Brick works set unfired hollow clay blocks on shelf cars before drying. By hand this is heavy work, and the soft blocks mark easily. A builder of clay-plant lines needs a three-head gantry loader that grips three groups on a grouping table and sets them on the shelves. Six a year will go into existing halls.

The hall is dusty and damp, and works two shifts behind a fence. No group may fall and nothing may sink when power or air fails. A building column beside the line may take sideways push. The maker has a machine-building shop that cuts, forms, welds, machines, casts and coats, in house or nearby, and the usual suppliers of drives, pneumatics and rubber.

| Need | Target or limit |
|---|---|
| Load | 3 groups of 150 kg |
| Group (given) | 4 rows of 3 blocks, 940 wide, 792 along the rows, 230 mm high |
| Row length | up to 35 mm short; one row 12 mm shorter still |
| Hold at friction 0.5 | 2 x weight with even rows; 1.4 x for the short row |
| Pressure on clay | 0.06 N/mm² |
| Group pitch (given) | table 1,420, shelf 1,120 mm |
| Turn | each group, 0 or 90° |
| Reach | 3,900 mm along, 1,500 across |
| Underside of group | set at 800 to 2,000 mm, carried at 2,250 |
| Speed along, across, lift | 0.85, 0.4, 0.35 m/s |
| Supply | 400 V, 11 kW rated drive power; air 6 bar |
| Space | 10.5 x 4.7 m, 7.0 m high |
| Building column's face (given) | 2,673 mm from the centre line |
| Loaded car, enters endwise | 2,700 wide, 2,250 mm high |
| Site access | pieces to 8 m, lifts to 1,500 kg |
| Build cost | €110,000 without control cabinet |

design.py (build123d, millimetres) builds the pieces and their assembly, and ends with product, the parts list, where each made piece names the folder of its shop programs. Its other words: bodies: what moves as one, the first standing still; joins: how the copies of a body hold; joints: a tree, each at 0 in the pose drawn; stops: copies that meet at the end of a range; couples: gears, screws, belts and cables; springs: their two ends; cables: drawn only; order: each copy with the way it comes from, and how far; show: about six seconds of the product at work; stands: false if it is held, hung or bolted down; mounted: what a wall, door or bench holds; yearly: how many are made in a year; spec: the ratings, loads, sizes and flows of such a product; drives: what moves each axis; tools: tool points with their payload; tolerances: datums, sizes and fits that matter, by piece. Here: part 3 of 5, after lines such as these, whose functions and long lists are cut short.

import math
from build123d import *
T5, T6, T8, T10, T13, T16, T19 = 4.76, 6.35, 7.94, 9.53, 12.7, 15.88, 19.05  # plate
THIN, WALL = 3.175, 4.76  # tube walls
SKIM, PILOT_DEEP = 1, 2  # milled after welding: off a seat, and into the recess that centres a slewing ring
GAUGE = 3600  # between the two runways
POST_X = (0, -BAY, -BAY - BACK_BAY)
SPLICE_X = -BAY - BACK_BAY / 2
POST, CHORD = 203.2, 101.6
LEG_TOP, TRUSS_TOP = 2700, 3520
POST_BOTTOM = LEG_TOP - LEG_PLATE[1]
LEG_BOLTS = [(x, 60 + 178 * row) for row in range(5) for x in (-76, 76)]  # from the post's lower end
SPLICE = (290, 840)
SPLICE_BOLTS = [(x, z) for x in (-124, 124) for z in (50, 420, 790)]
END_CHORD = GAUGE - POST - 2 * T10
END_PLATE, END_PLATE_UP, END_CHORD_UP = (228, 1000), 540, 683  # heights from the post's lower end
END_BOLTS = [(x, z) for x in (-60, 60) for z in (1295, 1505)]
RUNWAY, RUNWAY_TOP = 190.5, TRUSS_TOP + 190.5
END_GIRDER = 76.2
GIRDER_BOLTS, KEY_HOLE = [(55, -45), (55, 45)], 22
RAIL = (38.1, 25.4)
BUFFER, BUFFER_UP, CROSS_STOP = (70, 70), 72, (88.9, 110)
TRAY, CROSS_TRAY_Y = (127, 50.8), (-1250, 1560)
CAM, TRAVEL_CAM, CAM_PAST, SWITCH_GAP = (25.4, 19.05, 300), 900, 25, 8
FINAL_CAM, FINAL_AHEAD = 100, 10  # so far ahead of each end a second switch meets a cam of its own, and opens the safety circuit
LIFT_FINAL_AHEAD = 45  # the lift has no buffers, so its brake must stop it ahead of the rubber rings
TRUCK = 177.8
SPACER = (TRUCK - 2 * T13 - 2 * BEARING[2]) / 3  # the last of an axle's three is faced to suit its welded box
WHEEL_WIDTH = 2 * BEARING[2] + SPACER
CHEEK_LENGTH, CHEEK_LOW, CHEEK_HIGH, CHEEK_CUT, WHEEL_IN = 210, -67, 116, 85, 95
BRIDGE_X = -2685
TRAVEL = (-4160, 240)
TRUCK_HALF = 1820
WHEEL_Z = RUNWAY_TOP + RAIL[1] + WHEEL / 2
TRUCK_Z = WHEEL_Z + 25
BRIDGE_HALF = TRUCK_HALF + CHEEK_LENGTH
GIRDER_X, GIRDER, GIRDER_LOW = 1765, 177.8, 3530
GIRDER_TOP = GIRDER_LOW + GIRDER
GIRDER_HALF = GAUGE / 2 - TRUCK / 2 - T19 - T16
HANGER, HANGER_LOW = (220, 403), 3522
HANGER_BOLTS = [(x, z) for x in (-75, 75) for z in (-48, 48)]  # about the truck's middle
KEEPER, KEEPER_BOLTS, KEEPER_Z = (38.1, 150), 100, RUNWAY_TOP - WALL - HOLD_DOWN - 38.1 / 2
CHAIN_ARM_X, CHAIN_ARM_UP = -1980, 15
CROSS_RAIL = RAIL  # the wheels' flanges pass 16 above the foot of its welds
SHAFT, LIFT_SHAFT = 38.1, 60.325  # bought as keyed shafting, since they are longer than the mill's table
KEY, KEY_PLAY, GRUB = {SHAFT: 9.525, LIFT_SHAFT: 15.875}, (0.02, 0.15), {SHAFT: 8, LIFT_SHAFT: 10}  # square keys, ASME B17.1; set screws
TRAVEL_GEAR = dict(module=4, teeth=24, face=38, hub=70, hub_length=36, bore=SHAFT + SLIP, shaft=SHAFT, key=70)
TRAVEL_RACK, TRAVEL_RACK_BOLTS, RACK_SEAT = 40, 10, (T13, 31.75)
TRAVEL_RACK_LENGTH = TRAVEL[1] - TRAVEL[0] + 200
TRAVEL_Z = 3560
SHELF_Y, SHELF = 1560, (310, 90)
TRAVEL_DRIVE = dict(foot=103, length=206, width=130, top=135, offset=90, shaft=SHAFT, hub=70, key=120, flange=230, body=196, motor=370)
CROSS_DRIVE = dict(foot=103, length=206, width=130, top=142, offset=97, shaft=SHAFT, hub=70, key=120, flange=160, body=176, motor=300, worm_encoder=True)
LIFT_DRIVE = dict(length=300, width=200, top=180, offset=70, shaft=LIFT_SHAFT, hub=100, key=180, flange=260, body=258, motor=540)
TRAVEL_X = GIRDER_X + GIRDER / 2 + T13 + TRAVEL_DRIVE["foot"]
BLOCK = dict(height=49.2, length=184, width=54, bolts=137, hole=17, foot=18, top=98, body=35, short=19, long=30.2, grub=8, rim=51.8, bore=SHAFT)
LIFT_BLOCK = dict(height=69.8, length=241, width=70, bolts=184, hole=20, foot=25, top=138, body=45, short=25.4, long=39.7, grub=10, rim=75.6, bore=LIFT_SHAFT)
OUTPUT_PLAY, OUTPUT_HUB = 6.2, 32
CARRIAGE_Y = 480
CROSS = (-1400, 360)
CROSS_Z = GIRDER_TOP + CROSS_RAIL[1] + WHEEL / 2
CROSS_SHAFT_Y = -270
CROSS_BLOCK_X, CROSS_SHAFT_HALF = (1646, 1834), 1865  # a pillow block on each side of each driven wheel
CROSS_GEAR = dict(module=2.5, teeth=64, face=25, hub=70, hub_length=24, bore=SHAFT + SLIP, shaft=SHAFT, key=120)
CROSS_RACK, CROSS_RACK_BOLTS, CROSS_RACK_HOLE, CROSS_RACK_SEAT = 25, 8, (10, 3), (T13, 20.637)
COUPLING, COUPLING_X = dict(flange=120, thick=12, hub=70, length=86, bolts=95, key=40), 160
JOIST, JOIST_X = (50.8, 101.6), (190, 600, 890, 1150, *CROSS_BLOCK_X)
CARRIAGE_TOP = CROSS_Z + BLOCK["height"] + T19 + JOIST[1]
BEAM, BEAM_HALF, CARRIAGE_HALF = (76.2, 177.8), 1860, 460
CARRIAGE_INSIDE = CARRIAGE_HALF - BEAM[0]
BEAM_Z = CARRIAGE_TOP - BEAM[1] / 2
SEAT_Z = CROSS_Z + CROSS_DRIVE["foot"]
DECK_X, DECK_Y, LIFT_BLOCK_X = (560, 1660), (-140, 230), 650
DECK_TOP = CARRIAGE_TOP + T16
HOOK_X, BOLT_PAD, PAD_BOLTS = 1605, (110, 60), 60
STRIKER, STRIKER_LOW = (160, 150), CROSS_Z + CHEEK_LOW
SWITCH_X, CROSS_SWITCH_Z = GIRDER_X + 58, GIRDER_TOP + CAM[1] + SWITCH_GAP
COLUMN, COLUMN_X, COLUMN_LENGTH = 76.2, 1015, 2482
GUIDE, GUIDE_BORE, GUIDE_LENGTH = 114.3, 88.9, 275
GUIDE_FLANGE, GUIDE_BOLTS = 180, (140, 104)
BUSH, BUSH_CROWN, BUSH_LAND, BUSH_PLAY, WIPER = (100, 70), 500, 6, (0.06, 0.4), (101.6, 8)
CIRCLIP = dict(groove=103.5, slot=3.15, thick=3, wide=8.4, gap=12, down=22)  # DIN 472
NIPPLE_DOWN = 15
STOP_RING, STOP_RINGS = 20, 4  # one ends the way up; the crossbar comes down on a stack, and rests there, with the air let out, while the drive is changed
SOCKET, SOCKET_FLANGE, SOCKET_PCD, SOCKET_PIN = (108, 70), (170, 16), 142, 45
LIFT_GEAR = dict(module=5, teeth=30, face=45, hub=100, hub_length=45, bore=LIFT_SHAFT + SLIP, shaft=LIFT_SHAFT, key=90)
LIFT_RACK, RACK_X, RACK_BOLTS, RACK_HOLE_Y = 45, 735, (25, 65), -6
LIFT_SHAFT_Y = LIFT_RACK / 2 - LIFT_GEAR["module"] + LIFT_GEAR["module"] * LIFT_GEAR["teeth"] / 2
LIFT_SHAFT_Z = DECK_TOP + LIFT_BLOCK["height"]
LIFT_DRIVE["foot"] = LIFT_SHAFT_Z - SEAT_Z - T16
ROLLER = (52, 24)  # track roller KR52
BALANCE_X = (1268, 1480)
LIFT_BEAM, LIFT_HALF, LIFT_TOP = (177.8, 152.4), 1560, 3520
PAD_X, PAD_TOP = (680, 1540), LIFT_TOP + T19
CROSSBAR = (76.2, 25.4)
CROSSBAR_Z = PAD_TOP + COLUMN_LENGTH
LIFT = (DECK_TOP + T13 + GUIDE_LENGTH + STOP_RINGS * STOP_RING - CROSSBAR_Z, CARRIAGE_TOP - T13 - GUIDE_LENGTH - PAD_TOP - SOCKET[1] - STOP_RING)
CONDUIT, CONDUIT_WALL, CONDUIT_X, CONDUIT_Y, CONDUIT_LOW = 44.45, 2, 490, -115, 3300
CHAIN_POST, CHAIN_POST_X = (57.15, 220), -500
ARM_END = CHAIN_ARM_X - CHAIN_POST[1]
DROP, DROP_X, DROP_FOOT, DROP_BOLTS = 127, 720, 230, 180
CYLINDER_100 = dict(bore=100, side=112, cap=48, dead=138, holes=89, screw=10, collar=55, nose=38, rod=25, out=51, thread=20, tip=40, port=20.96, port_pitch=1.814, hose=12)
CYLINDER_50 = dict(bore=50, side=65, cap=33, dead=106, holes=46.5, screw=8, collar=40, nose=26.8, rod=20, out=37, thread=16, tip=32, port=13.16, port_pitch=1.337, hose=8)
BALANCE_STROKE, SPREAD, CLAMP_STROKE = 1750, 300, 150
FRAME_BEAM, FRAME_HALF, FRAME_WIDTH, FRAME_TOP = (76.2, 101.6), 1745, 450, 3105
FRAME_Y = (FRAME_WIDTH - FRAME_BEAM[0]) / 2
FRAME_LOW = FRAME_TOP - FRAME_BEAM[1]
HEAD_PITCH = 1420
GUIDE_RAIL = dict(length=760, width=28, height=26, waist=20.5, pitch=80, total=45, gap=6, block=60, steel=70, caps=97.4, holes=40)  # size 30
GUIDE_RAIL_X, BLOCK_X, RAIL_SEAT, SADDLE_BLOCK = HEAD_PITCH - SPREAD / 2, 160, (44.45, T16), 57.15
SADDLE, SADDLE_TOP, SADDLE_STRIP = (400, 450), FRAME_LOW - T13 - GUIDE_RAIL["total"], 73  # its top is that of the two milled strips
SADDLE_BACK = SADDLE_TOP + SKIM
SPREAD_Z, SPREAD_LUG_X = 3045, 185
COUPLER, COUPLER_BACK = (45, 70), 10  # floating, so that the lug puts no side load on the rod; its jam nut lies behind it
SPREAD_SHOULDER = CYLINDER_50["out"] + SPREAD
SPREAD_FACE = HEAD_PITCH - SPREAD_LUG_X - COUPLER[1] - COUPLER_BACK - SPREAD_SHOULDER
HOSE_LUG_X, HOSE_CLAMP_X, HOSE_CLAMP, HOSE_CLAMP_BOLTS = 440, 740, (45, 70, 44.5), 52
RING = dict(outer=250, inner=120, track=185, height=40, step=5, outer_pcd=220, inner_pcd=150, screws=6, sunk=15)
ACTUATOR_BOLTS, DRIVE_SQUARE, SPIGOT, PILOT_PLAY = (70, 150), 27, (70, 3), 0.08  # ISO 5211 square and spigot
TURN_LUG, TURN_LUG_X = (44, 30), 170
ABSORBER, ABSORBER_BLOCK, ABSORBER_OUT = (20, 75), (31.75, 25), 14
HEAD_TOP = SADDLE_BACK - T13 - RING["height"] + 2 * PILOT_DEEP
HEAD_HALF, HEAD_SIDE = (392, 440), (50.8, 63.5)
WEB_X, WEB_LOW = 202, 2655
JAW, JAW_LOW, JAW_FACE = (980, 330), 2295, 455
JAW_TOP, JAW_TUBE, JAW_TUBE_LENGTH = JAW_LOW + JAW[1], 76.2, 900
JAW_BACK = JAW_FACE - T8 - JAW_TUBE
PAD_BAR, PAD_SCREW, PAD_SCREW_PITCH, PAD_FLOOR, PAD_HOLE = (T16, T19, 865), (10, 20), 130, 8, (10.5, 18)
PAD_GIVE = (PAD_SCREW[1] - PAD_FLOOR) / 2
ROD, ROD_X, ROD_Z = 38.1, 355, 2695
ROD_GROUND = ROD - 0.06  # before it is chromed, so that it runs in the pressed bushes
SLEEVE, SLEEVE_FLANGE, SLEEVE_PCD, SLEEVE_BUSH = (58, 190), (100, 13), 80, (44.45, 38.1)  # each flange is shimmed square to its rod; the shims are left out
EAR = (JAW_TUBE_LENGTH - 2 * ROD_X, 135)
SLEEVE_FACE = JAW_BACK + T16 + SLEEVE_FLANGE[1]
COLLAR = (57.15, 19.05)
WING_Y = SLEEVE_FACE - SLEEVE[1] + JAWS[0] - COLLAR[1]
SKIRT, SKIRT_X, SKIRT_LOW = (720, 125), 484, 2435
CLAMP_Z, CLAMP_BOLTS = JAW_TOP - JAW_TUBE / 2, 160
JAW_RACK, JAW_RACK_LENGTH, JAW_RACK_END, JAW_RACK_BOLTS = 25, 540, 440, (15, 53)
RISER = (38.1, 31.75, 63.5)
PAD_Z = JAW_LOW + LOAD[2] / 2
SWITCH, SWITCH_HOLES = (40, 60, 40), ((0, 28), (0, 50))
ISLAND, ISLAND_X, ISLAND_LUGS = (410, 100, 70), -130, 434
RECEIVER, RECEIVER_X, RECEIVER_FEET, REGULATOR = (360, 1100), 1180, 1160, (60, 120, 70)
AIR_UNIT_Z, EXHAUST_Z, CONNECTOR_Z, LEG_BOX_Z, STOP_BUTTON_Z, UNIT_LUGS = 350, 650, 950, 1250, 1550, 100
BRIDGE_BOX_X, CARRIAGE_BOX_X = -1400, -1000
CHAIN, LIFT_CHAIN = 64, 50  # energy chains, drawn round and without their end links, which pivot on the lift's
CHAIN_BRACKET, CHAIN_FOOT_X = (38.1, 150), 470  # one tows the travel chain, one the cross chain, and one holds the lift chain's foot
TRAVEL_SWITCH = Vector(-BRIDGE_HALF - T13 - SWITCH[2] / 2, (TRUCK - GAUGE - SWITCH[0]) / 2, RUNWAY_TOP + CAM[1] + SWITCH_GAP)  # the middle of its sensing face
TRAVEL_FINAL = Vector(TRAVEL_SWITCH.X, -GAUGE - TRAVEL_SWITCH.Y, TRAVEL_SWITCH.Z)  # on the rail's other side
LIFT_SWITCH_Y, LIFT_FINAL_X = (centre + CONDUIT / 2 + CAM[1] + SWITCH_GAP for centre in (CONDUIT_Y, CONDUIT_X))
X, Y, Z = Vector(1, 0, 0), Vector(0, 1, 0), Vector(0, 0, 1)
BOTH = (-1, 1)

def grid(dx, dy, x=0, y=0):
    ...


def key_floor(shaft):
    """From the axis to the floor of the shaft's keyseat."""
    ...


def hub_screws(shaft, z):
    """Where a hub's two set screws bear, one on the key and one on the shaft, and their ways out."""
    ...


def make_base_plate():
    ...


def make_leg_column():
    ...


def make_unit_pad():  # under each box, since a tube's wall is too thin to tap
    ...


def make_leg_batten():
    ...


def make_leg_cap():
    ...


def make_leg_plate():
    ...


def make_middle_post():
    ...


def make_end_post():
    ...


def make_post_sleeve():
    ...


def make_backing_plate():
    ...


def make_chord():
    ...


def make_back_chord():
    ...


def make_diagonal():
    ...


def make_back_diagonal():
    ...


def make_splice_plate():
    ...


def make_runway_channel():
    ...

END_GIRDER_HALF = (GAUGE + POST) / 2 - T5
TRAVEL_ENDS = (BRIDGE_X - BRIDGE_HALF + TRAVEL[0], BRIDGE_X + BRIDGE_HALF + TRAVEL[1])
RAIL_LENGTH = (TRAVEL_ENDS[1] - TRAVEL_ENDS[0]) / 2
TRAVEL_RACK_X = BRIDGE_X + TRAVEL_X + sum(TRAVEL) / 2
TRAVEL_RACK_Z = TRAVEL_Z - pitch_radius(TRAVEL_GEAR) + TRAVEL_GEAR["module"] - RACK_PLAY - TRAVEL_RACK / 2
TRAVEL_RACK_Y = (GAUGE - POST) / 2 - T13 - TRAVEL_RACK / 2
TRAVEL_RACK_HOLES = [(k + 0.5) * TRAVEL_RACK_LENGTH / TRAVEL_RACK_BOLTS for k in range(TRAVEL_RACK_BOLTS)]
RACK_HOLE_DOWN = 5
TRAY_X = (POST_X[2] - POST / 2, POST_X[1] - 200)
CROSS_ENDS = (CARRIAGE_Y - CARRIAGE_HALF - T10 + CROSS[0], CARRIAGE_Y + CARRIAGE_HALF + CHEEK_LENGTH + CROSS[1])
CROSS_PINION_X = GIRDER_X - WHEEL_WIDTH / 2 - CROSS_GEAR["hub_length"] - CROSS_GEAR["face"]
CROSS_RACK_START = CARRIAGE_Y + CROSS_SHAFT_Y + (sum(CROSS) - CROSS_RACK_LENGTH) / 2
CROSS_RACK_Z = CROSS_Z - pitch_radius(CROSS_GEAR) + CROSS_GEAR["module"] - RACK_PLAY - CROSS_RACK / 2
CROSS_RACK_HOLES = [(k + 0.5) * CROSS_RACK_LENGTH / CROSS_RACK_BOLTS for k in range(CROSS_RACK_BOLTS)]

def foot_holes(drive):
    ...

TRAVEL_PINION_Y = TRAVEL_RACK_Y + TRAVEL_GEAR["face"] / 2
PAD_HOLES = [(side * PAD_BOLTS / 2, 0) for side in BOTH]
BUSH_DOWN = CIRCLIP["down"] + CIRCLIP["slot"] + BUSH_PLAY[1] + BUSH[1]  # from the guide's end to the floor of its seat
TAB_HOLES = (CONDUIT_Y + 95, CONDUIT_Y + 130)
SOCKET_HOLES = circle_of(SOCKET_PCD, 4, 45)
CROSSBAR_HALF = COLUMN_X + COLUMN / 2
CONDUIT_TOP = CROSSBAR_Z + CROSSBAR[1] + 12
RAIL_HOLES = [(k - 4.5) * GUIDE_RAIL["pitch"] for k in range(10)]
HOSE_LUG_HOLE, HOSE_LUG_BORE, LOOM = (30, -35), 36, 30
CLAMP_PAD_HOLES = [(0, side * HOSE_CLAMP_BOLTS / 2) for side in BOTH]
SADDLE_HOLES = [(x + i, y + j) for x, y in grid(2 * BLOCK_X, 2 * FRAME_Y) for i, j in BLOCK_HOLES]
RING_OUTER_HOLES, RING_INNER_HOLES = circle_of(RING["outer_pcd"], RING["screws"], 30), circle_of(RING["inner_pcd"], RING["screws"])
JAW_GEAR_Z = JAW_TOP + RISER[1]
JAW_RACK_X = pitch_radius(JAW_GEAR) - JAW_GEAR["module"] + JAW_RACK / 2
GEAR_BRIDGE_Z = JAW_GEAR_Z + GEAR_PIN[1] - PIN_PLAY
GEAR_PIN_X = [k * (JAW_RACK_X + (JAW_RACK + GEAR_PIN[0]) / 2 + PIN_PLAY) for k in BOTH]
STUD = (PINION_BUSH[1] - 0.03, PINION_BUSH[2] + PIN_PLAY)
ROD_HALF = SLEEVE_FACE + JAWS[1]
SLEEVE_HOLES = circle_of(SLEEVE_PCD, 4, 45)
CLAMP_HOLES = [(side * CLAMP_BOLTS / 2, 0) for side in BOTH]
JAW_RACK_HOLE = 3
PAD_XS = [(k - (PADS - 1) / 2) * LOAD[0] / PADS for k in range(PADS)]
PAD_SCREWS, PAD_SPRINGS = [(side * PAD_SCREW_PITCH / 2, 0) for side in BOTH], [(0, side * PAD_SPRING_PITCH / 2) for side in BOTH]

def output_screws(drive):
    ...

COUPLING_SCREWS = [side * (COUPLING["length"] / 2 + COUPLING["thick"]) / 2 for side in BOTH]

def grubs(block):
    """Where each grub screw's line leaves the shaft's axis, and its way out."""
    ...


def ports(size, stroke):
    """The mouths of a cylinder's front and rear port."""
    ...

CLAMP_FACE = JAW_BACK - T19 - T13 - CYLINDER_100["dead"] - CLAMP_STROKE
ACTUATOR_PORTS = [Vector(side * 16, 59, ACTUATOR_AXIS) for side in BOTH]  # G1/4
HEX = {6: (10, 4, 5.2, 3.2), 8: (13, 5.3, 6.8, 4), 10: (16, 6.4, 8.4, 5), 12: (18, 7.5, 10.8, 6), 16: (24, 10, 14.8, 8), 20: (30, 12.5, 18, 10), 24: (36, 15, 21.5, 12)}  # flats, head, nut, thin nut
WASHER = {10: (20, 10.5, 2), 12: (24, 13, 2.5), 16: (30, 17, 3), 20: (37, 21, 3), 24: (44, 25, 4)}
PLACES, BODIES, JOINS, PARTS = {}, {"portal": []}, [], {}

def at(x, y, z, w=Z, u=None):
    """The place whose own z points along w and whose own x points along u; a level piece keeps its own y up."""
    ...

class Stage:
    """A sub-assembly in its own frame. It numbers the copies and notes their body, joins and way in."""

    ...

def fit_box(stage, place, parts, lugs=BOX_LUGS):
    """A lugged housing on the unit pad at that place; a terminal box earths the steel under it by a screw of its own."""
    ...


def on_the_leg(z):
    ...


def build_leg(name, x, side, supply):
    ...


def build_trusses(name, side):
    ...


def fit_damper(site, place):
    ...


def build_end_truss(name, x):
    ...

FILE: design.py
def build_portal(site):
    feet, beams, dampers = [], {}, {}
    for side, name in zip(BOTH, ("near", "far")):
        for k, x in enumerate(POST_X):
            leg, base = build_leg(f"{name} leg {k + 1}", x, side, side < 0 and k == 1)
            site.add(leg, 100 * Z)
            feet.append(base)
        main, back, beams[side], dampers[side] = build_trusses(name, side)
        site.add(main, 1000 * Z)
        site.add(back, 1900 * Z)
        spots = [(side * GAUGE / 2 + y, TRUSS_TOP - SPLICE[1] + z) for y, z in SPLICE_BOLTS]
        site.fasten("Hex bolt M16x40", [(SPLICE_X + T10, y, z) for y, z in spots], X)
        site.fasten("Hex nut M16", [(SPLICE_X - T10, y, z) for y, z in spots], -X)
    for way, x in ((1, POST_X[0]), (-1, POST_X[2])):
        site.add(build_end_truss(f"end truss {1 + (way < 0)}", x), 400 * way * X)
        for side in BOTH:
            site.fasten("Hex bolt M12x30", [(x + i, side * END_CHORD / 2, POST_BOTTOM + z) for i, z in END_BOLTS], -side * Y)
        girder = Stage(f"end girder {1 + (way < 0)}", "portal", Pos(x + way * (POST / 2 + T10 + END_GIRDER / 2), 0, TRUSS_TOP + RUNWAY / 2))
        beam = girder.put("End girder", at(0, way * END_GIRDER_HALF, 0, -way * Y))
        for k in BOTH:
            girder.put("End girder cap", at(0, k * END_GIRDER_HALF, 0, k * Y), 50 * k * Y, weld=beam)
        site.add(girder, 100 * way * X)
        site.fasten("Cap screw M10x16", [(x + way * (POST / 2 + T10 + WALL), k * (GAUGE / 2 - y), TRUSS_TOP + RUNWAY / 2 + z) for k in BOTH for y, z in GIRDER_BOLTS], way * X, 120)
    for side in BOTH:
        y = side * GAUGE / 2
        site.fasten("Hex bolt M16x240", [(x + i, y + side * (POST / 2 + T10), POST_BOTTOM + z) for x in POST_X for i, z in LEG_BOLTS], side * Y)
        under = lambda x, z: T10 * (x != POST_X[1] and z > END_PLATE_UP)
        site.fasten("Hex nut M16", [(x + i, y - side * (POST / 2 + under(x, z)), POST_BOTTOM + z) for x in POST_X for i, z in LEG_BOLTS], -side * Y, 30)
        site.put("Runway rail", at(TRAVEL_ENDS[0], y, RUNWAY_TOP + RAIL[1] / 2, X), 150 * Z, weld=beams[side][1] + beams[side][2])
        site.put("Runway rail", at(TRAVEL_ENDS[0] + RAIL_LENGTH, y, RUNWAY_TOP + RAIL[1] / 2, X), 150 * Z, weld=beams[side][0])
    site.put("Travel tray", at(TRAY_X[0], -(GAUGE + POST + TRAY[0]) / 2, TRUSS_TOP, X), -150 * Y, weld=[pair[0] for pair in beams[-1][1:]])
    for k, end, under in zip(BOTH, TRAVEL, (beams[-1][2:], beams[-1][:2])):
        x, z = BRIDGE_X + TRAVEL_SWITCH.X + end, RUNWAY_TOP + CAM[1] / 2
        site.put("Travel cam", at(x + k * CAM_PAST, TRAVEL_SWITCH.Y, z, -k * X), 50 * Z, weld=[pair[1] for pair in under])
        site.put("Travel final cam", at(x - k * FINAL_AHEAD, TRAVEL_FINAL.Y, z, k * X), 50 * Z, weld=under[0][0])
    for side in BOTH:
        start = TRAVEL_RACK_X - TRAVEL_RACK_LENGTH / 2
        site.put("Travel rack", at(start, side * TRAVEL_RACK_Y, TRAVEL_RACK_Z, X), -60 * side * Y)
        site.fasten("Hex bolt M10x50", [(start + x, side * (TRAVEL_RACK_Y - TRAVEL_RACK / 2), TRAVEL_RACK_Z - RACK_HOLE_DOWN) for x in TRAVEL_RACK_HOLES], -side * Y)
        for place in dampers[side]:
            fit_damper(site, place)
    fit_box(site, on_the_leg(LEG_BOX_Z), ["Terminal box"])
    fit_box(site, on_the_leg(CONNECTOR_Z), ["Base connector"])
    fit_box(site, on_the_leg(AIR_UNIT_Z), ["Air service unit"])
    fit_box(site, on_the_leg(EXHAUST_Z), ["Exhaust valve"])
    fit_box(site, on_the_leg(STOP_BUTTON_Z), ["Emergency stop box", "Emergency stop button"], UNIT_LUGS)
    return feet


def weld_wheel_box(stage, frame, beam):
    """Cheeks and hood on the end of a beam; the frame's x points away from the beam and its y up."""
    out = (frame * Pos(250, 0, 0)).position - frame.position
    cheeks = stage.put_all("Cheek", [frame * Pos(0, 0, z) for z in (-TRUCK / 2, TRUCK / 2 - T13)], out, weld=beam)
    stage.put("Hood stiffener", frame * at(CHEEK_LENGTH - T6 - T16, CHEEK_LOW, 0, X, -Z), out, weld=cheeks)
    return [*cheeks, stage.put("Hood", frame, out, weld=cheeks)]


WHEELS = {}


def fit_wheel(stage, frame, body, head, floats):
    """A wheel on its axle; head is the side, along the frame's z, from which the axle goes in."""
    centre = frame * at(WHEEL_IN, 0, 0, -head * Z)
    along = (centre * Pos(0, 0, 1)).position - centre.position
    wheel = Stage(body, stage.body, stage.frame * centre)
    rim = wheel.put("Float wheel" if floats else "Wheel", at(0, 0, -WHEEL_WIDTH / 2), body=body)
    for k in BOTH:
        wheel.unit(at(0, 0, k * SPACER / 2, k * Z), [("Wheel bearing inner", None), ("Wheel bearing outer", body, {"press": rim})], 40 * k * Z)
        if k < 0:
            wheel.put("Wheel spacer", at(0, 0, -SPACER / 2), 80 * Z)
    stage.add(wheel, -200 * Z)
    stage.put_all("Wheel spacer", [centre * Pos(0, 0, z) for z in (-WHEEL_WIDTH / 2 - SPACER, WHEEL_WIDTH / 2)], -130 * Z)
    stage.put("Wheel axle", centre * Pos(0, 0, -TRUCK / 2), -230 * along)
    stage.put("Washer M24", centre * Pos(0, 0, TRUCK / 2), 40 * along)
    stage.put("Hex nut M24", centre * Pos(0, 0, TRUCK / 2 + WASHER[24][2]), 40 * along)
    WHEELS[body] = (stage.body, (stage.frame * centre).position, rim)


def lay_key(drive, shaft, length, middle, way=40 * X):
    drive.put(f"Key {KEY[shaft]:g}x{length}", at(key_floor(shaft) + KEY[shaft] / 2, 0, middle), way)


def set_screws(drive, size, hub, tips):
    for tip, out in tips:
        screw = hub * Plane(tip + out * size, z_dir=out).location
        drive.put(f"Set screw M{size}x{size}", screw, 60 * Plane(screw).z_dir)


def start_drive(name, parent, frame, gearbox, end):
    """A keyed shaft along the frame's z, with the gearmotor that slides on over that end."""
    drive, shaft, screws = Stage(name.lower() + " drive", name.lower() + " shaft", frame), gearbox["shaft"], output_screws(gearbox)
    axle = drive.put(name + " shaft", at(0, 0, 0))
    lay_key(drive, shaft, gearbox["key"], screws + (OUTPUT_HUB - gearbox["key"]) / 2)
    drive.unit(at(0, 0, 0), [(name + " gearmotor", parent), (name + " output", None)], (end + 200) * Z)
    set_screws(drive, GRUB[shaft], at(0, 0, 0), hub_screws(shaft, screws))
    return drive, axle


def fit_block(drive, parent, piece, size, seat):
    drive.unit(seat, [(piece, parent), (piece + " ring", None)], 250 * Plane(seat).z_dir)
    set_screws(drive, size["grub"], seat, [(centre + out * size["bore"] / 2, out) for centre, out in grubs(size)])


def fit_pinion(drive, piece, gear, seat):
    lay_key(drive, gear["shaft"], gear["key"], (seat * Pos(0, 0, gear["key"] / 2)).position.Z)
    drive.put(piece, seat, 200 * seat.position.normalized())
    set_screws(drive, GRUB[gear["shaft"]], seat, hub_screws(gear["shaft"], gear["face"] + gear["hub_length"] / 2))


TRAVEL_FRAME, CROSS_FRAME, LIFT_FRAME = at(TRAVEL_X, 0, TRAVEL_Z, Y, Z), at(0, CROSS_SHAFT_Y, CROSS_Z, X, -Y), at(0, LIFT_SHAFT_Y, LIFT_SHAFT_Z, X)


def build_travel_drive():
    drive, _ = start_drive("Travel", "bridge", Pos(BRIDGE_X) * TRAVEL_FRAME, TRAVEL_DRIVE, TRAVEL_PINION_Y)
    for k in BOTH:
        fit_block(drive, "bridge", "Pillow block", BLOCK, at(0, 0, k * SHELF_Y, k * Z, k * Y))
        fit_pinion(drive, "Travel pinion", TRAVEL_GEAR, at(0, 0, k * TRAVEL_PINION_Y, -k * Z))
    return drive


def build_cross_drive():
    drive, long_shaft = start_drive("Cross", "carriage", CARRIAGE_FRAME * CROSS_FRAME, CROSS_DRIVE, COUPLING_X)
    coupling, key = at(0, 0, COUPLING_X), COUPLING["key"]
    drive.put("Shaft coupling", coupling, 100 * Z)
    for k in BOTH:
        lay_key(drive, SHAFT, key, COUPLING_X + k * (key / 2 + 2), 100 * Z)
    short_shaft = drive.put("Short cross shaft", at(0, 0, 0), 60 * Z)
    for z in COUPLING_SCREWS:
        set_screws(drive, GRUB[SHAFT], coupling, hub_screws(SHAFT, z))
    for k, rim, axle in zip(BOTH, ("Float drive wheel", "Drive wheel"), (long_shaft, short_shaft)):
        inner, outer = (at(0, 0, k * x, k * Z, k * X) for x in CROSS_BLOCK_X)
        fit_block(drive, "carriage", "Pillow block", BLOCK, inner)
        fit_pinion(drive, "Cross pinion", CROSS_GEAR, at(0, 0, k * CROSS_PINION_X, k * Z))
        drive.put(rim, at(0, 0, k * (GIRDER_X - WHEEL_WIDTH / 2), k * Z), 150 * k * Z, press=axle)
        fit_block(drive, "carriage", "Pillow block", BLOCK, outer)
    return drive


def build_lift_drive():
    drive, _ = start_drive("Lift", "carriage", CARRIAGE_FRAME * LIFT_FRAME, LIFT_DRIVE, RACK_X + LIFT_GEAR["face"])
    for k in BOTH:
        fit_block(drive, "carriage", "Lift pillow block", LIFT_BLOCK, at(0, 0, k * LIFT_BLOCK_X, k * Z, k * X))
        fit_pinion(drive, "Lift pinion", LIFT_GEAR, at(0, 0, k * (RACK_X - LIFT_GEAR["face"] / 2), k * Z))
    return drive


def fit_switch(stage, piece, place, way):
    """The place is the middle of the sensing face's lower edge."""
    stage.put(piece, place, way)
    stage.put_all("Cap screw M5x50", [place * Pos(*hole, SWITCH[2]) for hole in SWITCH_HOLES], 60 * Plane(place).z_dir)


BRIDGE_PAD = at(BRIDGE_BOX_X, (TRUCK - GAUGE) / 2, TRUCK_Z, Y)


def build_girder(name, side, frame):
    girder = Stage(name + " girder", "bridge", frame * Pos(side * GIRDER_X))
    halves = [girder.put("Girder channel", at(0, -GIRDER_HALF, GIRDER_LOW + GIRDER / 2, Y, -Z))]
    halves.append(girder.put("Girder channel", at(0, -GIRDER_HALF, GIRDER_LOW + GIRDER / 2, Y, Z), 50 * X, weld=halves[0]))
    inner, outer = halves[::side]
    girder.put("Cross rail", at(0, CROSS_ENDS[0], GIRDER_TOP + CROSS_RAIL[1] / 2, Y), 50 * Z, weld=halves)
    rack_x = side * (CROSS_PINION_X + CROSS_RACK / 2 - GIRDER_X)
    girder.put("Cross rack seat", at(rack_x + side * (CROSS_RACK + T13) / 2, CROSS_RACK_START, GIRDER_TOP + CROSS_RACK_SEAT[1] / 2, Y), 50 * Z, weld=inner)
    for k, end, face in zip(BOTH, CROSS, CROSS_ENDS):
        hanger = girder.put("Hanger", at(0, k * GIRDER_HALF, HANGER_LOW, k * Y), 50 * k * Y, weld=halves)
        rib = girder.put("Hanger rib", at(k * T13 / 2, k * GIRDER_HALF, GIRDER_TOP, -k * X, -k * Y), 250 * Z, weld=[hanger, *halves])
        back = face + k * (BUFFER[1] + T13)
        if k < 0:
            rib = girder.put("Cross stop rib", at(T10 / 2, back, GIRDER_TOP, -X, -Y), 150 * Z, weld=halves)
        girder.put("Cross stop plate", at(0, back, GIRDER_TOP, -k * Y), 150 * Z, weld=[rib, *halves])
        x, y, z = side * (SWITCH_X - GIRDER_X), CARRIAGE_Y - CARRIAGE_HALF + SWITCH[2] / 2 + end, GIRDER_TOP + CAM[1] / 2
        if side > 0:
            girder.put("Cross cam", at(x, y + k * CAM_PAST, z, -k * Y), 50 * Z, weld=outer)
        else:
            girder.put("Cross final cam", at(x, y - k * FINAL_AHEAD, z, k * Y), 50 * Z, weld=outer)
    if side > 0:
        girder.put_all("Bearing shelf", [at(0, k * SHELF_Y, TRAVEL_Z + BLOCK["height"]) for k in BOTH], 120 * X, weld=outer)
        girder.put("Gearbox pad", at(GIRDER / 2, 0, GIRDER_LOW, X), 50 * X, weld=outer)
    else:
        girder.put("Cross tray", at(-(GIRDER + TRAY[0]) / 2, CROSS_TRAY_Y[0], GIRDER_LOW, Y), -150 * X, weld=outer)
    girder.put("Cross rack", at(rack_x, CROSS_RACK_START, CROSS_RACK_Z, Y), 50 * Z)
    girder.fasten("Cap screw M8x35", [(rack_x - side * CROSS_RACK / 2, CROSS_RACK_START + y, CROSS_RACK_Z - CROSS_RACK_HOLE[1]) for y in CROSS_RACK_HOLES], -side * X)
    for k, face in zip(BOTH, CROSS_ENDS):
        girder.unit(at(0, face + k * BUFFER[1], GIRDER_TOP + BUFFER_UP, -k * Y), [("Buffer plate", None), ("Buffer", None)], -30 * k * Y)
    return girder


def build_bridge():
    frame = Pos(BRIDGE_X)
    bridge = Stage("bridge", "bridge", frame)
    for side, name in zip(BOTH, ("left", "right")):
        bridge.add(build_girder(name, side, frame), 100 * Z)
    for side, name in zip(BOTH, ("near", "far")):
        truck = Stage(name + " truck", "bridge", frame * Pos(0, side * GAUGE / 2))
        splice = truck.put("Truck splice", at(-T13 / 2, 0, TRUCK_Z, X))
        boxes = [at(k * TRUCK_HALF, 0, WHEEL_Z, -k * Y) for k in BOTH]
        for k, box in zip(BOTH, boxes):
            beam = truck.put("Truck tube", at(k * T13 / 2, 0, TRUCK_Z, k * X), 50 * k * X, weld=splice)
            outer, inner, hood = weld_wheel_box(truck, box, beam)
            if side < 0 and k < 0:
                arm = truck.put("Chain arm", at(CHAIN_ARM_X, -(TRUCK + CHAIN_POST[0]) / 2, WHEEL_Z + CHAIN_ARM_UP, -X), -50 * Y, weld=outer)
                truck.put("Chain bracket", at(ARM_END + CHAIN_BRACKET[0] / 2, -TRUCK / 2 - CHAIN_POST[0], WHEEL_Z + CHAIN_ARM_UP, -Y), -50 * Y, weld=arm)
                for switch, cheek in ((TRAVEL_SWITCH, inner), (TRAVEL_FINAL, outer)):
                    truck.put("Switch pad", at(-BRIDGE_HALF, switch.Y + GAUGE / 2, switch.Z, -X), -50 * X, weld=[cheek, hood])
                truck.put("Box pad", Pos(0, GAUGE / 2) * BRIDGE_PAD, 50 * Y, weld=beam)
            truck.put("Truck pad", at(k * GIRDER_X, -side * TRUCK / 2, TRUCK_Z, -side * Y), -50 * side * Y, weld=beam)
        for k, box in zip(BOTH, boxes):
            fit_wheel(truck, box, f"{name} {'right' if k > 0 else 'left'} wheel", -k * side, side > 0)
        bridge.add(truck, 100 * side * Y)
        for piece, under in (("Washer M16", 0), ("Hex bolt M16x35", WASHER[16][2])):
            bridge.fasten(piece, [(k * GIRDER_X + x, side * (GIRDER_HALF - under), TRUCK_Z + z) for k in BOTH for x, z in HANGER_BOLTS], -side * Y)
    bridge.add(build_travel_drive(), 400 * X)
    bridge.fasten("Hex bolt M16x35", [(TRAVEL_X + k * BLOCK["bolts"] / 2, j * SHELF_Y, TRAVEL_Z + BLOCK["height"] - BLOCK["foot"]) for k in BOTH for j in BOTH], -Z, 400)
    bridge.fasten("Hex bolt M12x30", [(TRAVEL_X - TRAVEL_DRIVE["foot"] + 14, y, TRAVEL_Z + z) for z, y in foot_holes(TRAVEL_DRIVE)], X)
    fit_box(bridge, BRIDGE_PAD, ["Terminal box"])
    for piece, switch in (("Limit switch", TRAVEL_SWITCH), ("Final switch", TRAVEL_FINAL)):
        fit_switch(bridge, piece, at(*(switch + SWITCH[2] / 2 * X), -X), -50 * X)
    return bridge


def build_guide(name, frame):
    guide = Stage(name, "carriage", frame)
    flange = guide.put("Guide flange", at(0, 0, 0))
    housing = guide.put("Guide tube", at(0, 0, T13), 50 * Z, weld=flange)
    top, hanging = T13 + GUIDE_LENGTH, Plane(frame).z_dir.Z < 0
    guide.put("Column bush", at(0, 0, top - BUSH_DOWN + BUSH_PLAY[1] * hanging), 120 * Z)
    guide.put("Circlip", at(0, 0, top - CIRCLIP["down"] - CIRCLIP["slot"]), 40 * Z, snap=housing)
    guide.put("Wiper", at(0, 0, top - WIPER[1]), 30 * Z, press=housing)
    guide.put("Grease nipple", at(GUIDE / 2, 0, top - NIPPLE_DOWN, X), 20 * X)
    return guide, housing


CARRIAGE_FRAME, REAR_Y = Pos(BRIDGE_X, CARRIAGE_Y), CARRIAGE_HALF - BEAM[0] / 2
CARRIAGE_PAD = at(CARRIAGE_BOX_X, REAR_Y, CARRIAGE_TOP)

def build_carriage():
    carriage = Stage("carriage", "carriage", CARRIAGE_FRAME)
    beams = carriage.put_all("Carriage beam", [at(-k * BEAM_HALF, k * REAR_Y, BEAM_Z, k * X) for k in BOTH])
    joists = {k: carriage.put_all("Joist", [at(k * x, -CARRIAGE_INSIDE, CARRIAGE_TOP - JOIST[1] / 2, Y) for x in JOIST_X], 150 * Z, weld=beams) for k in BOTH}
    carriage.put("Gearbox seat", at(0, 0, SEAT_Z), 120 * Z, weld=[joists[k][0] for k in BOTH])
    carriage.put("Box pad", CARRIAGE_PAD, 50 * Z, weld=beams[1])
    carriage.put("Chain bracket", at(CHAIN_FOOT_X + (LIFT_CHAIN + T13) / 2, REAR_Y, CARRIAGE_TOP, Z, Y), 50 * Z, weld=beams[1])
    carriage.put_all("Bolt pad", [at(RECEIVER_X + k * RECEIVER_FEET / 2, REAR_Y, CARRIAGE_TOP, Z, Y) for k in BOTH], 50 * Z, weld=beams[1])
    boxes = [at(k * GIRDER_X, CARRIAGE_HALF, CROSS_Z, X) for k in BOTH]
    for k, box in zip(BOTH, boxes):
        for j, beam in zip(BOTH, beams):
            cap = carriage.put("Beam cap", at(k * BEAM_HALF, j * REAR_Y, BEAM_Z, k * X), 50 * k * X, weld=beam)
            if k < 0 and j > 0:
                carriage.put("Chain bracket", at(-BEAM_HALF - T5, REAR_Y, BEAM_Z - (CHAIN + T13) / 2, -X), -50 * X, weld=cap)
            carriage.put("Bolt pad", at(k * HOOK_X, j * CARRIAGE_HALF, BEAM_Z, j * Y), 50 * j * Y, weld=beam)
        for x, joist in zip(CROSS_BLOCK_X, joists[k][-2:]):
            carriage.put("Bearing pad", at(k * x, CROSS_SHAFT_Y, CROSS_Z + BLOCK["height"]), -100 * Z, weld=joist)
        deck = carriage.put("Deck", at(0, 0, CARRIAGE_TOP if k > 0 else DECK_TOP, k * Z, k * X), 50 * Z, weld=joists[k][1:-1])
        carriage.put("Roller bracket", at(k * ROLLER_X, ROLLER_Y, DECK_TOP, k * X), 50 * Z, weld=deck)
        carriage.put("Striker", at(k * GIRDER_X, -CARRIAGE_HALF, STRIKER_LOW, -Y), -50 * Y, weld=beams[0])
        weld_wheel_box(carriage, box, beams[1])
    for k, name, box in zip(BOTH, ("left", "right"), boxes):
        fit_wheel(carriage, box, name + " carriage wheel", -k, k < 0)
        upper, housing = build_guide(name + " upper guide", CARRIAGE_FRAME * at(k * COLUMN_X, 0, DECK_TOP, Z, Y))
        for n in range(STOP_RINGS):
            PARTS[k, "lower stop"] = housing = upper.put("Stop ring", at(0, 0, T13 + GUIDE_LENGTH + n * STOP_RING), 30 * Z, glue=housing)
        carriage.add(upper, 50 * Z)
        carriage.add(build_guide(name + " lower guide", CARRIAGE_FRAME * at(k * COLUMN_X, 0, CARRIAGE_TOP, -Z, k * X))[0], -220 * Z)
    for way, face, pattern in ((Z, DECK_TOP, GUIDE_BOLTS[::-1]), (-Z, CARRIAGE_TOP, GUIDE_BOLTS)):
        for piece, under in (("Washer M12", 0), ("Hex bolt M12x30", WASHER[12][2])):
            carriage.fasten(piece, [Vector(x, y, face) + way * (T13 + under) for k in BOTH for x, y in grid(*pattern, k * COLUMN_X)], way)
    for k, piece in zip(BOTH, ("Final switch", "Limit switch")):
        fit_switch(carriage, piece, at(k * SWITCH_X, -CARRIAGE_HALF, CROSS_SWITCH_Z, Y), -100 * Z)
    carriage.add(build_cross_drive(), -250 * Z)
    spots = [(k * x, CROSS_SHAFT_Y + j * BLOCK["bolts"] / 2) for k in BOTH for x in CROSS_BLOCK_X for j in BOTH]
    carriage.fasten("Hex bolt M16x35", [(x, y, CROSS_Z + BLOCK["height"] - BLOCK["foot"]) for x, y in spots], -Z)
    carriage.fasten("Hex bolt M12x30", [(x, CROSS_SHAFT_Y + y, SEAT_Z - 14) for y, x in foot_holes(CROSS_DRIVE)], -Z)
    carriage.add(build_lift_drive(), 450 * Z)
    spots = [(k * LIFT_BLOCK_X, LIFT_SHAFT_Y + j * LIFT_BLOCK["bolts"] / 2) for k in BOTH for j in BOTH]
    carriage.fasten("Washer M16", [(x, y, DECK_TOP + LIFT_BLOCK["foot"]) for x, y in spots], Z)
    carriage.fasten("Hex bolt M16x45", [(x, y, DECK_TOP + LIFT_BLOCK["foot"] + WASHER[16][2]) for x, y in spots], Z)
    carriage.fasten("Hex bolt M16x30", [(x, LIFT_SHAFT_Y + y, SEAT_Z + T16 + 14) for y, x in foot_holes(LIFT_DRIVE)], Z)
    fit_switch(carriage, "Limit switch", at(CONDUIT_X, LIFT_SWITCH_Y, DECK_TOP), 50 * Z)
    fit_switch(carriage, "Final switch", at(LIFT_FINAL_X, CONDUIT_Y, DECK_TOP, Z, -Y), 50 * Z)
    fit_box(carriage, CARRIAGE_PAD, ["Terminal box"])
    carriage.put("Air receiver", at(RECEIVER_X, REAR_Y, CARRIAGE_TOP + T16), 50 * Z)
    carriage.fasten("Hex bolt M10x20", [(x, y, CARRIAGE_TOP + T16 + 5) for x, y in grid(RECEIVER_FEET, PAD_BOLTS, RECEIVER_X, REAR_Y)], Z)
    return carriage


FROM_FLOOR = -2000 * Z
ROLLER_X, ROLLER_Y = RACK_X + LIFT_RACK / 2 + 2.5, -(LIFT_RACK + ROLLER[0]) / 2


def fit_ports(stage, cylinder, mouths, pieces, body=None, then=()):
    for mouth, piece in zip(mouths, pieces):
        place = cylinder * at(*mouth, Y)
        stage.put(piece, place, 60 * Plane(place).z_dir, *then, body=body)


def fit_lift(site):
    """The lift is built into the carriage, on the portal."""
    beam = Stage("lift beam", "lift", CARRIAGE_FRAME)
    box = beam.put("Lift beam", at(-LIFT_HALF, 0, LIFT_TOP - LIFT_BEAM[1] / 2, X))
    for k in BOTH:
        beam.put("Lift beam cap", at(k * LIFT_HALF, 0, LIFT_TOP - LIFT_BEAM[1] / 2, k * X), 50 * k * X, weld=box)
        pad = beam.put("Lift pad", at(0, 0, LIFT_TOP, Z, k * X), 50 * Z, weld=box)
        beam.put("Rack lug", at(k * (RACK_X + LIFT_RACK / 2), RACK_HOLE_Y, PAD_TOP, k * X), 50 * Z, weld=pad)
        drop = beam.put("Drop tube", at(k * DROP_X, 0, FRAME_TOP + 2 * T16), -50 * Z, weld=box)
        beam.put("Drop foot", at(k * DROP_X, 0, FRAME_TOP + T16), -50 * Z, weld=drop)
    for k in BOTH:
        socket = beam.put("Column socket", at(k * COLUMN_X, 0, PAD_TOP), 50 * Z)
        beam.fasten("Hex bolt M12x30", [(k * COLUMN_X + x, y, PAD_TOP + SOCKET_FLANGE[1]) for x, y in SOCKET_HOLES], Z)
        PARTS[k, "upper stop"] = beam.put("Stop ring", at(k * COLUMN_X, 0, PAD_TOP + SOCKET[1]), 30 * Z, glue=socket)
    beam.put("Valve island", at(ISLAND_X, -LIFT_BEAM[0] / 2, LIFT_TOP - LIFT_BEAM[1] / 2, -Y), -50 * Y)
    beam.fasten("Cap screw M6x12", [(ISLAND_X + k * ISLAND_LUGS / 2, -LIFT_BEAM[0] / 2 - 4, LIFT_TOP - LIFT_BEAM[1] / 2) for k in BOTH], -Y)
    lift = Stage("lift", "lift", CARRIAGE_FRAME)
    lift.steps = site.steps
    lift.add(beam, -600 * Z)
    lift.put_all("Column", [at(k * COLUMN_X, 0, PAD_TOP) for k in BOTH], 850 * Z)
    lift.fasten("Hex bolt M16x130", [(k * COLUMN_X, SOCKET[0] / 2, PAD_TOP + SOCKET_PIN) for k in BOTH], Y, 200, [FROM_FLOOR])
    lift.fasten("Hex nut M16", [(k * COLUMN_X, -SOCKET[0] / 2, PAD_TOP + SOCKET_PIN) for k in BOTH], -Y, 40)
    lift.put_all("Lift rack", [at(k * RACK_X, 0, PAD_TOP) for k in BOTH], -13 * Y, 800 * Z)
    for k, name in zip(BOTH, ("left", "right")):
        lift.fasten("Hex bolt M12x60", [(k * (RACK_X - LIFT_RACK / 2), RACK_HOLE_Y, PAD_TOP + z) for z in RACK_BOLTS], -k * X, then=[-200 * Y, FROM_FLOOR])
        lift.unit(at(k * ROLLER_X, ROLLER_Y, LIFT_SHAFT_Z, k * X), [("Roller stud", "carriage"), ("Roller", name + " roller")], -60 * k * X)
        for piece, under in (("Washer M20", 0), ("Thin nut M20x1.5", WASHER[20][2])):
            lift.put(piece, at(k * (ROLLER_X + T19 + under), ROLLER_Y, LIFT_SHAFT_Z, k * X), 30 * k * X, body="carriage")
        for j, x in enumerate(BALANCE_X):
            cylinder = Stage(f"{name} balance cylinder {j + 1}", "lift", CARRIAGE_FRAME * Pos(k * x))
            place = at(0, 0, DECK_TOP, -Z, -X)
            cylinder.unit(place, [("Balance cylinder", "carriage"), ("Balance rod", None)])
            fit_ports(cylinder, place, ports(CYLINDER_100, BALANCE_STROKE), ("Balance fitting", "Silencer"), "carriage")
            cylinder.put("Thin nut M20x1.5", at(0, 0, PAD_TOP), -40 * Z)
            lift.add(cylinder, 520 * Z)
    screws = [at(k * x + i, j, CARRIAGE_TOP, -Z) for k in BOTH for x in BALANCE_X for i, j in grid(CYLINDER_100["holes"], CYLINDER_100["holes"])]
    lift.put_all("Cap screw M10x30", screws, -40 * Z, -170 * Y, FROM_FLOOR, body="carriage")
    top = Stage("crossbar", "lift", CARRIAGE_FRAME)
    crossbar = top.put("Crossbar", at(-CROSSBAR_HALF, 0, CROSSBAR_Z + CROSSBAR[1] / 2, X))
    top.put("Chain post", at(CHAIN_POST_X, 0, CROSSBAR_Z + CROSSBAR[1]), 50 * Z, weld=crossbar)
    lift.add(top, 50 * Z)
    lift.fasten("Hex bolt M20x55", [(k * COLUMN_X, 0, CROSSBAR_Z + CROSSBAR[1]) for k in BOTH], Z)
    lift.fasten("Hex bolt M16x50", [(k * RACK_X, RACK_HOLE_Y, CROSSBAR_Z + CROSSBAR[1]) for k in BOTH], Z)
    conduit, levels = Stage("conduit", "lift", CARRIAGE_FRAME * Pos(CONDUIT_X)), (LIFT_TOP, CROSSBAR_Z + CROSSBAR[1])
    pipe = conduit.put("Conduit", at(0, CONDUIT_Y, CONDUIT_LOW))
    conduit.put_all("Conduit tab", [at(0, 0, z) for z in levels], 50 * Y, weld=pipe)
    conduit.put_all("Lift cam", [at(0, CONDUIT_Y + (CONDUIT + CAM[1]) / 2, DECK_TOP + (SWITCH[2] - CAM[2]) / 2 - end) for end in LIFT], 50 * Y, weld=pipe)
    ends = [at((CONDUIT + CAM[1]) / 2, CONDUIT_Y, DECK_TOP + SWITCH[2] / 2 - end + k * LIFT_FINAL_AHEAD, -k * Z, Y) for k, end in zip(BOTH, LIFT)]
    conduit.put_all("Lift final cam", ends, 50 * X, weld=pipe)
    for way, z in ((-Z, CONDUIT_LOW), (Z, CONDUIT_TOP)):
        conduit.put("Conduit bush", at(0, CONDUIT_Y, z, way), 30 * way, press=pipe)
    lift.add(conduit, -100 * Y, 2900 * Z)
    for z, then in zip(levels, ([-100 * X, -200 * Y, FROM_FLOOR], [300 * Z])):
        lift.fasten("Cap screw M6x16", [(CONDUIT_X, y, z + T6) for y in TAB_HOLES], Z, then=then)
    lift.add(build_head_frame(), -600 * Z)
    lift.fasten("Hex bolt M16x35", [(k * DROP_X + x, y, FRAME_TOP + 2 * T16) for k in BOTH for x, y in grid(DROP_BOLTS, DROP_BOLTS)], Z, then=[-500 * Y, FROM_FLOOR])


HEADS = {"left": -1, "middle": 0, "right": 1}
SPRUNG_PADS = {}


def fit_pad(jaw, body, x, pad_bar):
    """A rocking pad on its springs, caught on two shoulder screws; gives its rubber face."""
    seat, back = at(x, T8 - JAW_FACE, PAD_Z, Y), T16 + PAD_GIVE
    springs = jaw.put_all("Pad spring", [seat * Pos(*spot) for spot in PAD_SPRINGS], 130 * Y)
    carrier = jaw.put("Pad carrier", seat * Pos(0, 0, back), 130 * Y, body=body)
    rubber = jaw.put("Jaw pad", seat * Pos(0, 0, back + T19), 130 * Y, body=body, glue=carrier)
    screws = jaw.put_all("Pad screw", [seat * Pos(*spot, T16) for spot in PAD_SCREWS], 130 * Y)
    SPRUNG_PADS[body] = (jaw.body, jaw.frame * seat, springs, carrier, (screws[0], pad_bar))
    return rubber


def build_jaw(body, frame):
    """The front jaw; the rear one is the same, turned half round."""
    jaw = Stage(body, body, frame)
    PARTS[body, "plate"] = face = jaw.put("Jaw plate", at(0, T8 - JAW_FACE, JAW_LOW, -Y))
    beam = jaw.put("Jaw tube", at(-JAW_TUBE_LENGTH / 2, -JAW_BACK - JAW_TUBE / 2, CLAMP_Z, X), 50 * Y, weld=face)
    jaw.put("Clamp block", at(0, -JAW_BACK, CLAMP_Z, Y), 50 * Y, weld=beam)
    rack_x = JAW_RACK_X + JAW_RACK_HOLE
    jaw.put("Rack riser", at(rack_x, 2 - JAW_RACK_END, JAW_TOP + RISER[1] / 2, Y), 50 * Z, weld=beam)
    for k in BOTH:
        ear = jaw.put("Jaw ear", at(k * ROD_X, -JAW_BACK, JAW_TOP, -Y), 50 * Z, weld=beam)
        jaw.put("Inner gusset", at(k * (ROD_X - EAR[0] / 2) + T10 * (k < 0), -JAW_BACK, JAW_TOP, -X), 150 * Z, weld=[beam, ear])
        jaw.put("Outer gusset", at(k * JAW_TUBE_LENGTH / 2 + T10 * (k > 0), -JAW_BACK, JAW_TOP, -X), 60 * k * X, weld=[beam, ear])
    pad_bar = jaw.put("Pad bar", at(-PAD_BAR[2] / 2, T8 - JAW_FACE + T16 / 2, PAD_Z, X), 130 * Y, weld=face)
    PARTS[body, "pads"] = [fit_pad(jaw, f"{body} pad {k + 1}", x, pad_bar) for k, x in enumerate(PAD_XS)]
    for k in BOTH:
        sleeve = Stage(f"{body} sleeve {1 + (k > 0)}", body, frame * at(k * ROD_X, -SLEEVE_FACE, ROD_Z, Y))
        PARTS[body, "sleeve"] = shell = sleeve.put("Jaw sleeve", at(0, 0, 0))
        sleeve.put("Jaw bush", at(0, 0, 0), -50 * Z, press=shell)
        sleeve.put("Jaw bush", at(0, 0, SLEEVE[1] - SLEEVE_BUSH[1]), 50 * Z, press=shell)
        jaw.add(sleeve, -260 * Y)
    jaw.fasten("Cap screw M10x25", [(k * ROD_X + x, -SLEEVE_FACE, ROD_Z + z) for k in BOTH for x, z in SLEEVE_HOLES], -Y)
    PARTS[body, "rack"] = jaw.put("Jaw rack", at(JAW_RACK_X, -JAW_RACK_END, JAW_GEAR_Z + JAW_RACK / 2, Y, -Z), 50 * Z)
    jaw.fasten("Cap screw M8x40", [(rack_x, y - JAW_RACK_END, JAW_GEAR_Z + JAW_RACK) for y in JAW_RACK_BOLTS], Z)
    return jaw


def build_head(name, frame, carrier):
    body, front, rear = name + " head", name + " front jaw", name + " rear jaw"
    head = Stage(body, body, frame)
    top = head.put("Head plate", at(0, 0, HEAD_TOP - T13))
    webs = [head.put("Head web", at(k * WEB_X, 0, HEAD_TOP, k * X), 50 * k * X, weld=top) for k in BOTH]
    bridge = head.put("Gear bridge", at(0, 0, GEAR_BRIDGE_Z), -80 * Z, weld=webs)
    head.put("Pinion stud", at(0, 0, GEAR_BRIDGE_Z - STUD[1]), -80 * Z, weld=bridge)
    PARTS[name, "lug"] = head.put("Turn lug", at(TURN_LUG_X, T13 / 2, HEAD_TOP, -Y), 50 * Z, weld=top)
    inside = HEAD_HALF[1] - T10
    edges = [head.put("Head edge", at(0, j * inside, HEAD_TOP, j * Y), 50 * j * Y, weld=webs) for j in BOTH]
    for k, web in zip(BOTH, webs):
        side = head.put("Head side", at(k * (HEAD_HALF[0] - HEAD_SIDE[0] / 2), -inside, HEAD_TOP - HEAD_SIDE[1] / 2, Y), 100 * Z, weld=edges)
        wings = head.put_all("Wing", [at(0, j * (WING_Y - T10 / 2) + k * T10 / 2, ROD_Z, -k * Y) for j in BOTH], 300 * k * X, weld=[web, side])
        head.put("Skirt", at(k * SKIRT_X, 0, SKIRT_LOW, k * X), 50 * k * X, weld=wings)
    head.unit(at(0, 0, HEAD_TOP - PILOT_DEEP), [("Slewing ring outer", carrier), ("Slewing ring inner", None)], 50 * Z)
    head.fasten("Cap screw M10x30", [(x, y, HEAD_TOP - PILOT_DEEP + RING["height"] - RING["step"] - RING["sunk"]) for x, y in RING_INNER_HOLES], Z, 50)
    head.put_all("Guide rod", [at(k * ROD_X, 0, ROD_Z, Y) for k in BOTH], 950 * Y)
    for j, jaw in zip(BOTH, (front, rear)):
        PARTS[jaw, "collar"] = head.put_all("Set collar", [at(k * ROD_X, j * WING_Y, ROD_Z, j * Y, -Z) for k in BOTH], 320 * j * Y)[j < 0]
        head.fasten("Set screw M10x10", [(k * ROD_X, j * (WING_Y + COLLAR[1] / 2), ROD_Z - ROD_GROUND / 2 - 10) for k in BOTH], -Z)
        head.add(build_jaw(jaw, frame * Rot(0, 0, 90 + 90 * j)), 600 * j * Y)
        PARTS[jaw, "washer"] = head.put_all("Rod washer", [at(k * ROD_X, j * ROD_HALF, ROD_Z, j * Y) for k in BOTH], 30 * j * Y)[j < 0]
        head.fasten("Hex bolt M12x25", [(k * ROD_X, j * (ROD_HALF + T6), ROD_Z) for k in BOTH], j * Y)
    gear = Stage(name + " pinion", name + " pinion", frame * Pos(0, 0, GEAR_BRIDGE_Z - STUD[1] + 0.1))
    PARTS[name, "pinion"] = gear.put("Jaw pinion", at(0, 0, 0))
    gear.put("Pinion bush", at(0, 0, 0), 50 * Z, press=PARTS[name, "pinion"])
    head.add(gear, -150 * Z)
    head.put("Pinion washer", at(0, 0, GEAR_BRIDGE_Z - STUD[1], -Z), -60 * Z)
    head.fasten("Hex bolt M12x25", [(0, 0, GEAR_BRIDGE_Z - STUD[1] - THIN)], -Z)
    head.put_all("Gear pin", [at(x, 0, GEAR_BRIDGE_Z, -Z) for x in GEAR_PIN_X], -60 * Z)
    clamp, block = Stage(name + " clamp cylinder", rear, frame), JAW_BACK - T19
    place = at(0, CLAMP_FACE, CLAMP_Z, -Y, -Z)
    PARTS[name, "clamp"] = clamp.unit(place, [("Clamp cylinder", rear), ("Clamp rod", front)])
    clamp.put("Rod lock", place, -420 * Y)
    clamp.fasten("Cap screw M10x25", [(x, CLAMP_FACE - T13, CLAMP_Z + z) for x, z in grid(CYLINDER_100["holes"], CYLINDER_100["holes"])], -Y, 150)
    clamp.put("Cylinder flange", at(0, block, CLAMP_Z, -Y), 30 * Y)
    clamp.fasten("Cap screw M10x25", [(x, block, CLAMP_Z + z) for x, z in grid(CYLINDER_100["holes"], CYLINDER_100["holes"])], Y)
    clamp.put("Thin nut M20x1.5", at(0, T19 - block, CLAMP_Z, Y), -40 * Y, body=front)
    clamp.put("Pull plate", at(0, -block, CLAMP_Z, Y), -40 * Y, body=front)
    head.add(clamp, 160 * X, -400 * Z)
    head.put_all("Hex bolt M12x30", [at(x, block - T13, CLAMP_Z, -Y) for x, _ in CLAMP_HOLES], -40 * Y, body=rear)
    head.put_all("Hex bolt M12x35", [at(x, T19 - block, CLAMP_Z, Y) for x, _ in CLAMP_HOLES], 45 * Y, body=front)
    fit_ports(head, place, ports(CYLINDER_100, CLAMP_STROKE), ["Large fitting"] * 2, rear, [-400 * Z])
    return head


def build_saddle(name, k, carrier, frame):
    saddle = Stage(name + " saddle", carrier, frame)
    base = saddle.put("Saddle", at(0, 0, SADDLE_BACK - T13))
    if k:
        saddle.put("Spread lug", at(-k * SPREAD_LUG_X, 0, SADDLE_BACK, k * X), 50 * Z, weld=base)
    size, length = ABSORBER_BLOCK
    for angle, radial, way in ((0, X, Y), (90, Y, X)):
        face = radial * TURN_LUG_X - way * T13 / 2 + (SADDLE_BACK - T13 - size / 2) * Z
        back = face - way * (ABSORBER_OUT + length)
        saddle.put("Absorber block", at(*back, way), -50 * Z, weld=base)
        PARTS[name, angle] = saddle.put("Shock absorber", at(*face, way), -50 * way)
        saddle.put("Absorber nut", at(*back, -way), -50 * way)
    return saddle


def hose_clamp_seat(k):
    return at(k * HOSE_CLAMP_X, -FRAME_WIDTH / 2, HOSE_LUG_Z + HOSE_LUG_HOLE[1], -Y)


def build_head_frame():
    frame = Stage("head frame", "lift", CARRIAGE_FRAME)
    middle = FRAME_TOP - FRAME_BEAM[1] / 2
    beams = frame.put_all("Frame beam", [at(-FRAME_HALF, j * FRAME_Y, middle, X) for j in BOTH])
    for k in BOTH:
        frame.put("Frame end", at(k * FRAME_HALF, 0, middle, k * X), 50 * k * X, weld=beams)
        frame.put("Cylinder plate", at(k * SPREAD_FACE, 0, SPREAD_Z, k * X), 120 * Z, weld=beams)
        frame.put("Frame plate", at(k * DROP_X, 0, FRAME_TOP), 50 * Z, weld=beams)
        frame.put("Hose lug", at(k * HOSE_LUG_X + T6 / 2, -FRAME_WIDTH / 2, HOSE_LUG_Z, -X), -50 * Y, weld=beams[0])
        frame.put("Hose clamp pad", hose_clamp_seat(k), -50 * Y, weld=beams[0])
        for j, beam in zip(BOTH, beams):
            frame.put("Rail seat", at(k * GUIDE_RAIL_X - GUIDE_RAIL["length"] / 2, j * FRAME_Y, FRAME_LOW - RAIL_SEAT[1] / 2, X), -50 * Z, weld=beam)
            frame.put("Saddle block", at(k * BLOCK_X, j * FRAME_Y, SADDLE_TOP), -50 * Z, weld=beam)
    for name, k in HEADS.items():
        if not k:
            continue
        frame.put("Grommet", at(k * HOSE_LUG_X + T6 / 2, -FRAME_WIDTH / 2, HOSE_LUG_Z, -X) * Pos(*HOSE_LUG_HOLE), 30 * k * X, -150 * Y)
        frame.put("Hose clamp", hose_clamp_seat(k) * Pos(0, 0, T6), -80 * Y)
        frame.put_all("Cap screw M6x50", [hose_clamp_seat(k) * Pos(*hole, T6 + HOSE_CLAMP[2]) for hole in CLAMP_PAD_HOLES], -70 * Y)
        for j in BOTH:
            frame.put("Spread rail", at(k * GUIDE_RAIL_X, j * FRAME_Y, FRAME_LOW - T13, -Z), -50 * Z)
            frame.fasten("Cap screw M8x25", [(k * GUIDE_RAIL_X + x, j * FRAME_Y, FRAME_LOW - T13 - GUIDE_RAIL["height"] + 12) for x in RAIL_HOLES], -Z, 50)
            for i in BOTH:
                frame.put("Spread block", at(k * (HEAD_PITCH + i * BLOCK_X), j * FRAME_Y, FRAME_LOW - T13, -Z), (300 - i * BLOCK_X) * k * X, body=name + " saddle")
        spreader, place = Stage(name + " spread cylinder", "lift", CARRIAGE_FRAME), at(k * SPREAD_FACE, 0, SPREAD_Z, k * X, k * Z)
        PARTS[name, "spread"] = spreader.unit(place, [("Spread cylinder", None), ("Spread rod", name + " saddle")])
        fit_ports(spreader, place, ports(CYLINDER_50, SPREAD), ["Small fitting"] * 2)
        frame.add(spreader, -420 * k * X, -150 * Z)
        frame.fasten("Cap screw M8x25", [(k * (SPREAD_FACE + T10), y, SPREAD_Z + z) for y, z in grid(CYLINDER_50["holes"], CYLINDER_50["holes"])], k * X, 500, [300 * Z])
        for piece, beyond in (("Thin nut M16x1.5", COUPLER_BACK - HEX[16][3]), ("Rod coupler", COUPLER_BACK)):
            frame.put(piece, place * Pos(0, 0, SPREAD_SHOULDER + beyond), 50 * k * X, 300 * Z, body=name + " saddle")
    for name, k in HEADS.items():
        place, carrier = CARRIAGE_FRAME * Pos(k * HEAD_PITCH), name + " saddle" if k else "lift"
        mount = Stage(name + " mount", carrier, place)
        mount.steps = frame.steps
        saddle = build_saddle(name, k, carrier, place)
        if k:
            mount.add(saddle, 40 * k * X, -200 * Z)
            for piece, under in (("Washer M16", 0), ("Hex nut M16x1.5", WASHER[16][2])):
                mount.put(piece, at(k * (T13 + under - SPREAD_LUG_X), 0, SPREAD_Z, k * X), 30 * k * X)
        else:
            mount.add(saddle, -50 * Z)
        mount.fasten("Cap screw M8x20", [(x, y, SADDLE_BACK - T13) for x, y in SADDLE_HOLES], -Z)
        mount.add(build_head(name, place, carrier), -100 * Z)
        mount.fasten("Cap screw M10x30", [(x, y, SADDLE_BACK) for x, y in RING_OUTER_HOLES], Z)
        PARTS[name, "turn"] = mount.unit(at(0, 0, SADDLE_BACK), [("Turn actuator", None), ("Turn shaft", name + " head")], 250 * Z)
        mount.fasten("Cap screw M10x25", [(x, y, SADDLE_BACK + 14) for x, y in grid(*ACTUATOR_BOLTS)], Z)
        fit_ports(mount, at(0, 0, SADDLE_BACK), ACTUATOR_PORTS, ["Small fitting"] * 2, then=[300 * Z])
    return frame


HOSE_LUG_Z = FRAME_TOP - 15


def build_machine():
    site = Stage("site", "portal")
    feet = build_portal(site)
    site.add(build_bridge(), 600 * Z)
    for k in BOTH:
        for side in BOTH:
            x, y = BRIDGE_X + k * GIRDER_X, side * (GIRDER_HALF + T16 + KEEPER[0] / 2)
            site.put("Keeper", at(x + k * KEEPER[1] / 2, y, KEEPER_Z, -k * X), -250 * k * X, -300 * side * Y, 800 * Z, body="bridge")
            for i in BOTH:
                for piece, under in (("Washer M12", 0), ("Hex bolt M12x40", WASHER[12][2])):
                    site.put(piece, at(x + i * KEEPER_BOLTS / 2, side * (GIRDER_HALF - under), KEEPER_Z, -side * Y), -130 * side * Y, 350 * i * X, 800 * Z, body="bridge")
    site.add(build_carriage(), 600 * Z)
    hooks = Stage("hooks", "carriage", CARRIAGE_FRAME)
    hooks.steps = site.steps
    for j in BOTH:
        for k in BOTH:
            hooks.put("Hook", at(k * HOOK_X, j * (CARRIAGE_HALF + T16 + T10 / 2) + k * T10 / 2, BEAM_Z, -k * Y), 60 * j * Y, -80 * k * X, 160 * j * Y, 900 * Z)
        for piece, under in (("Washer M10", 0), ("Hex bolt M10x25", WASHER[10][2])):
            hooks.fasten(piece, [(k * HOOK_X + x, j * (CARRIAGE_HALF + T16 + T10 + under), BEAM_Z) for k in BOTH for x, _ in PAD_HOLES], j * Y)
    fit_lift(site)
    for name, k in HEADS.items():
        PARTS[name, "load"] = site.put("Block group", CARRIAGE_FRAME * at(k * HEAD_PITCH, 0, JAW_LOW), -600 * Z, body=name + " load")
    return site.steps, feet


ORDER, FEET = build_machine()


def copies(name, piece):
    return [place * piece for place in PLACES[name]]


if __name__ == "__main__":
    assembly = Compound(children=[
        *copies("Base plate", make_base_plate()),  # Base plate
        *copies("Leg column", make_leg_column()),  # Leg column
        *copies("Leg batten", make_leg_batten()),  # Leg batten
        *copies("Leg cap", make_leg_cap()),  # Leg cap
        *copies("Leg plate", make_leg_plate()),  # Leg plate
        *copies("Unit pad", make_unit_pad()),  # Unit pad
        *copies("End post", make_end_post()),  # End post
        *copies("Middle post", make_middle_post()),  # Middle post
        *copies("Splice plate", make_splice_plate()),  # Splice plate
        *copies("Post sleeve", make_post_sleeve()),  # Post sleeve
        *copies("Backing plate", make_backing_plate()),  # Backing plate
        *copies("Chord", make_chord()),  # Chord
        *copies("Diagonal", make_diagonal()),  # Diagonal
        *copies("Back chord", make_back_chord()),  # Back chord
        *copies("Back diagonal", make_back_diagonal()),  # Back diagonal
        *copies("Runway channel", make_runway_channel()),  # Runway channel
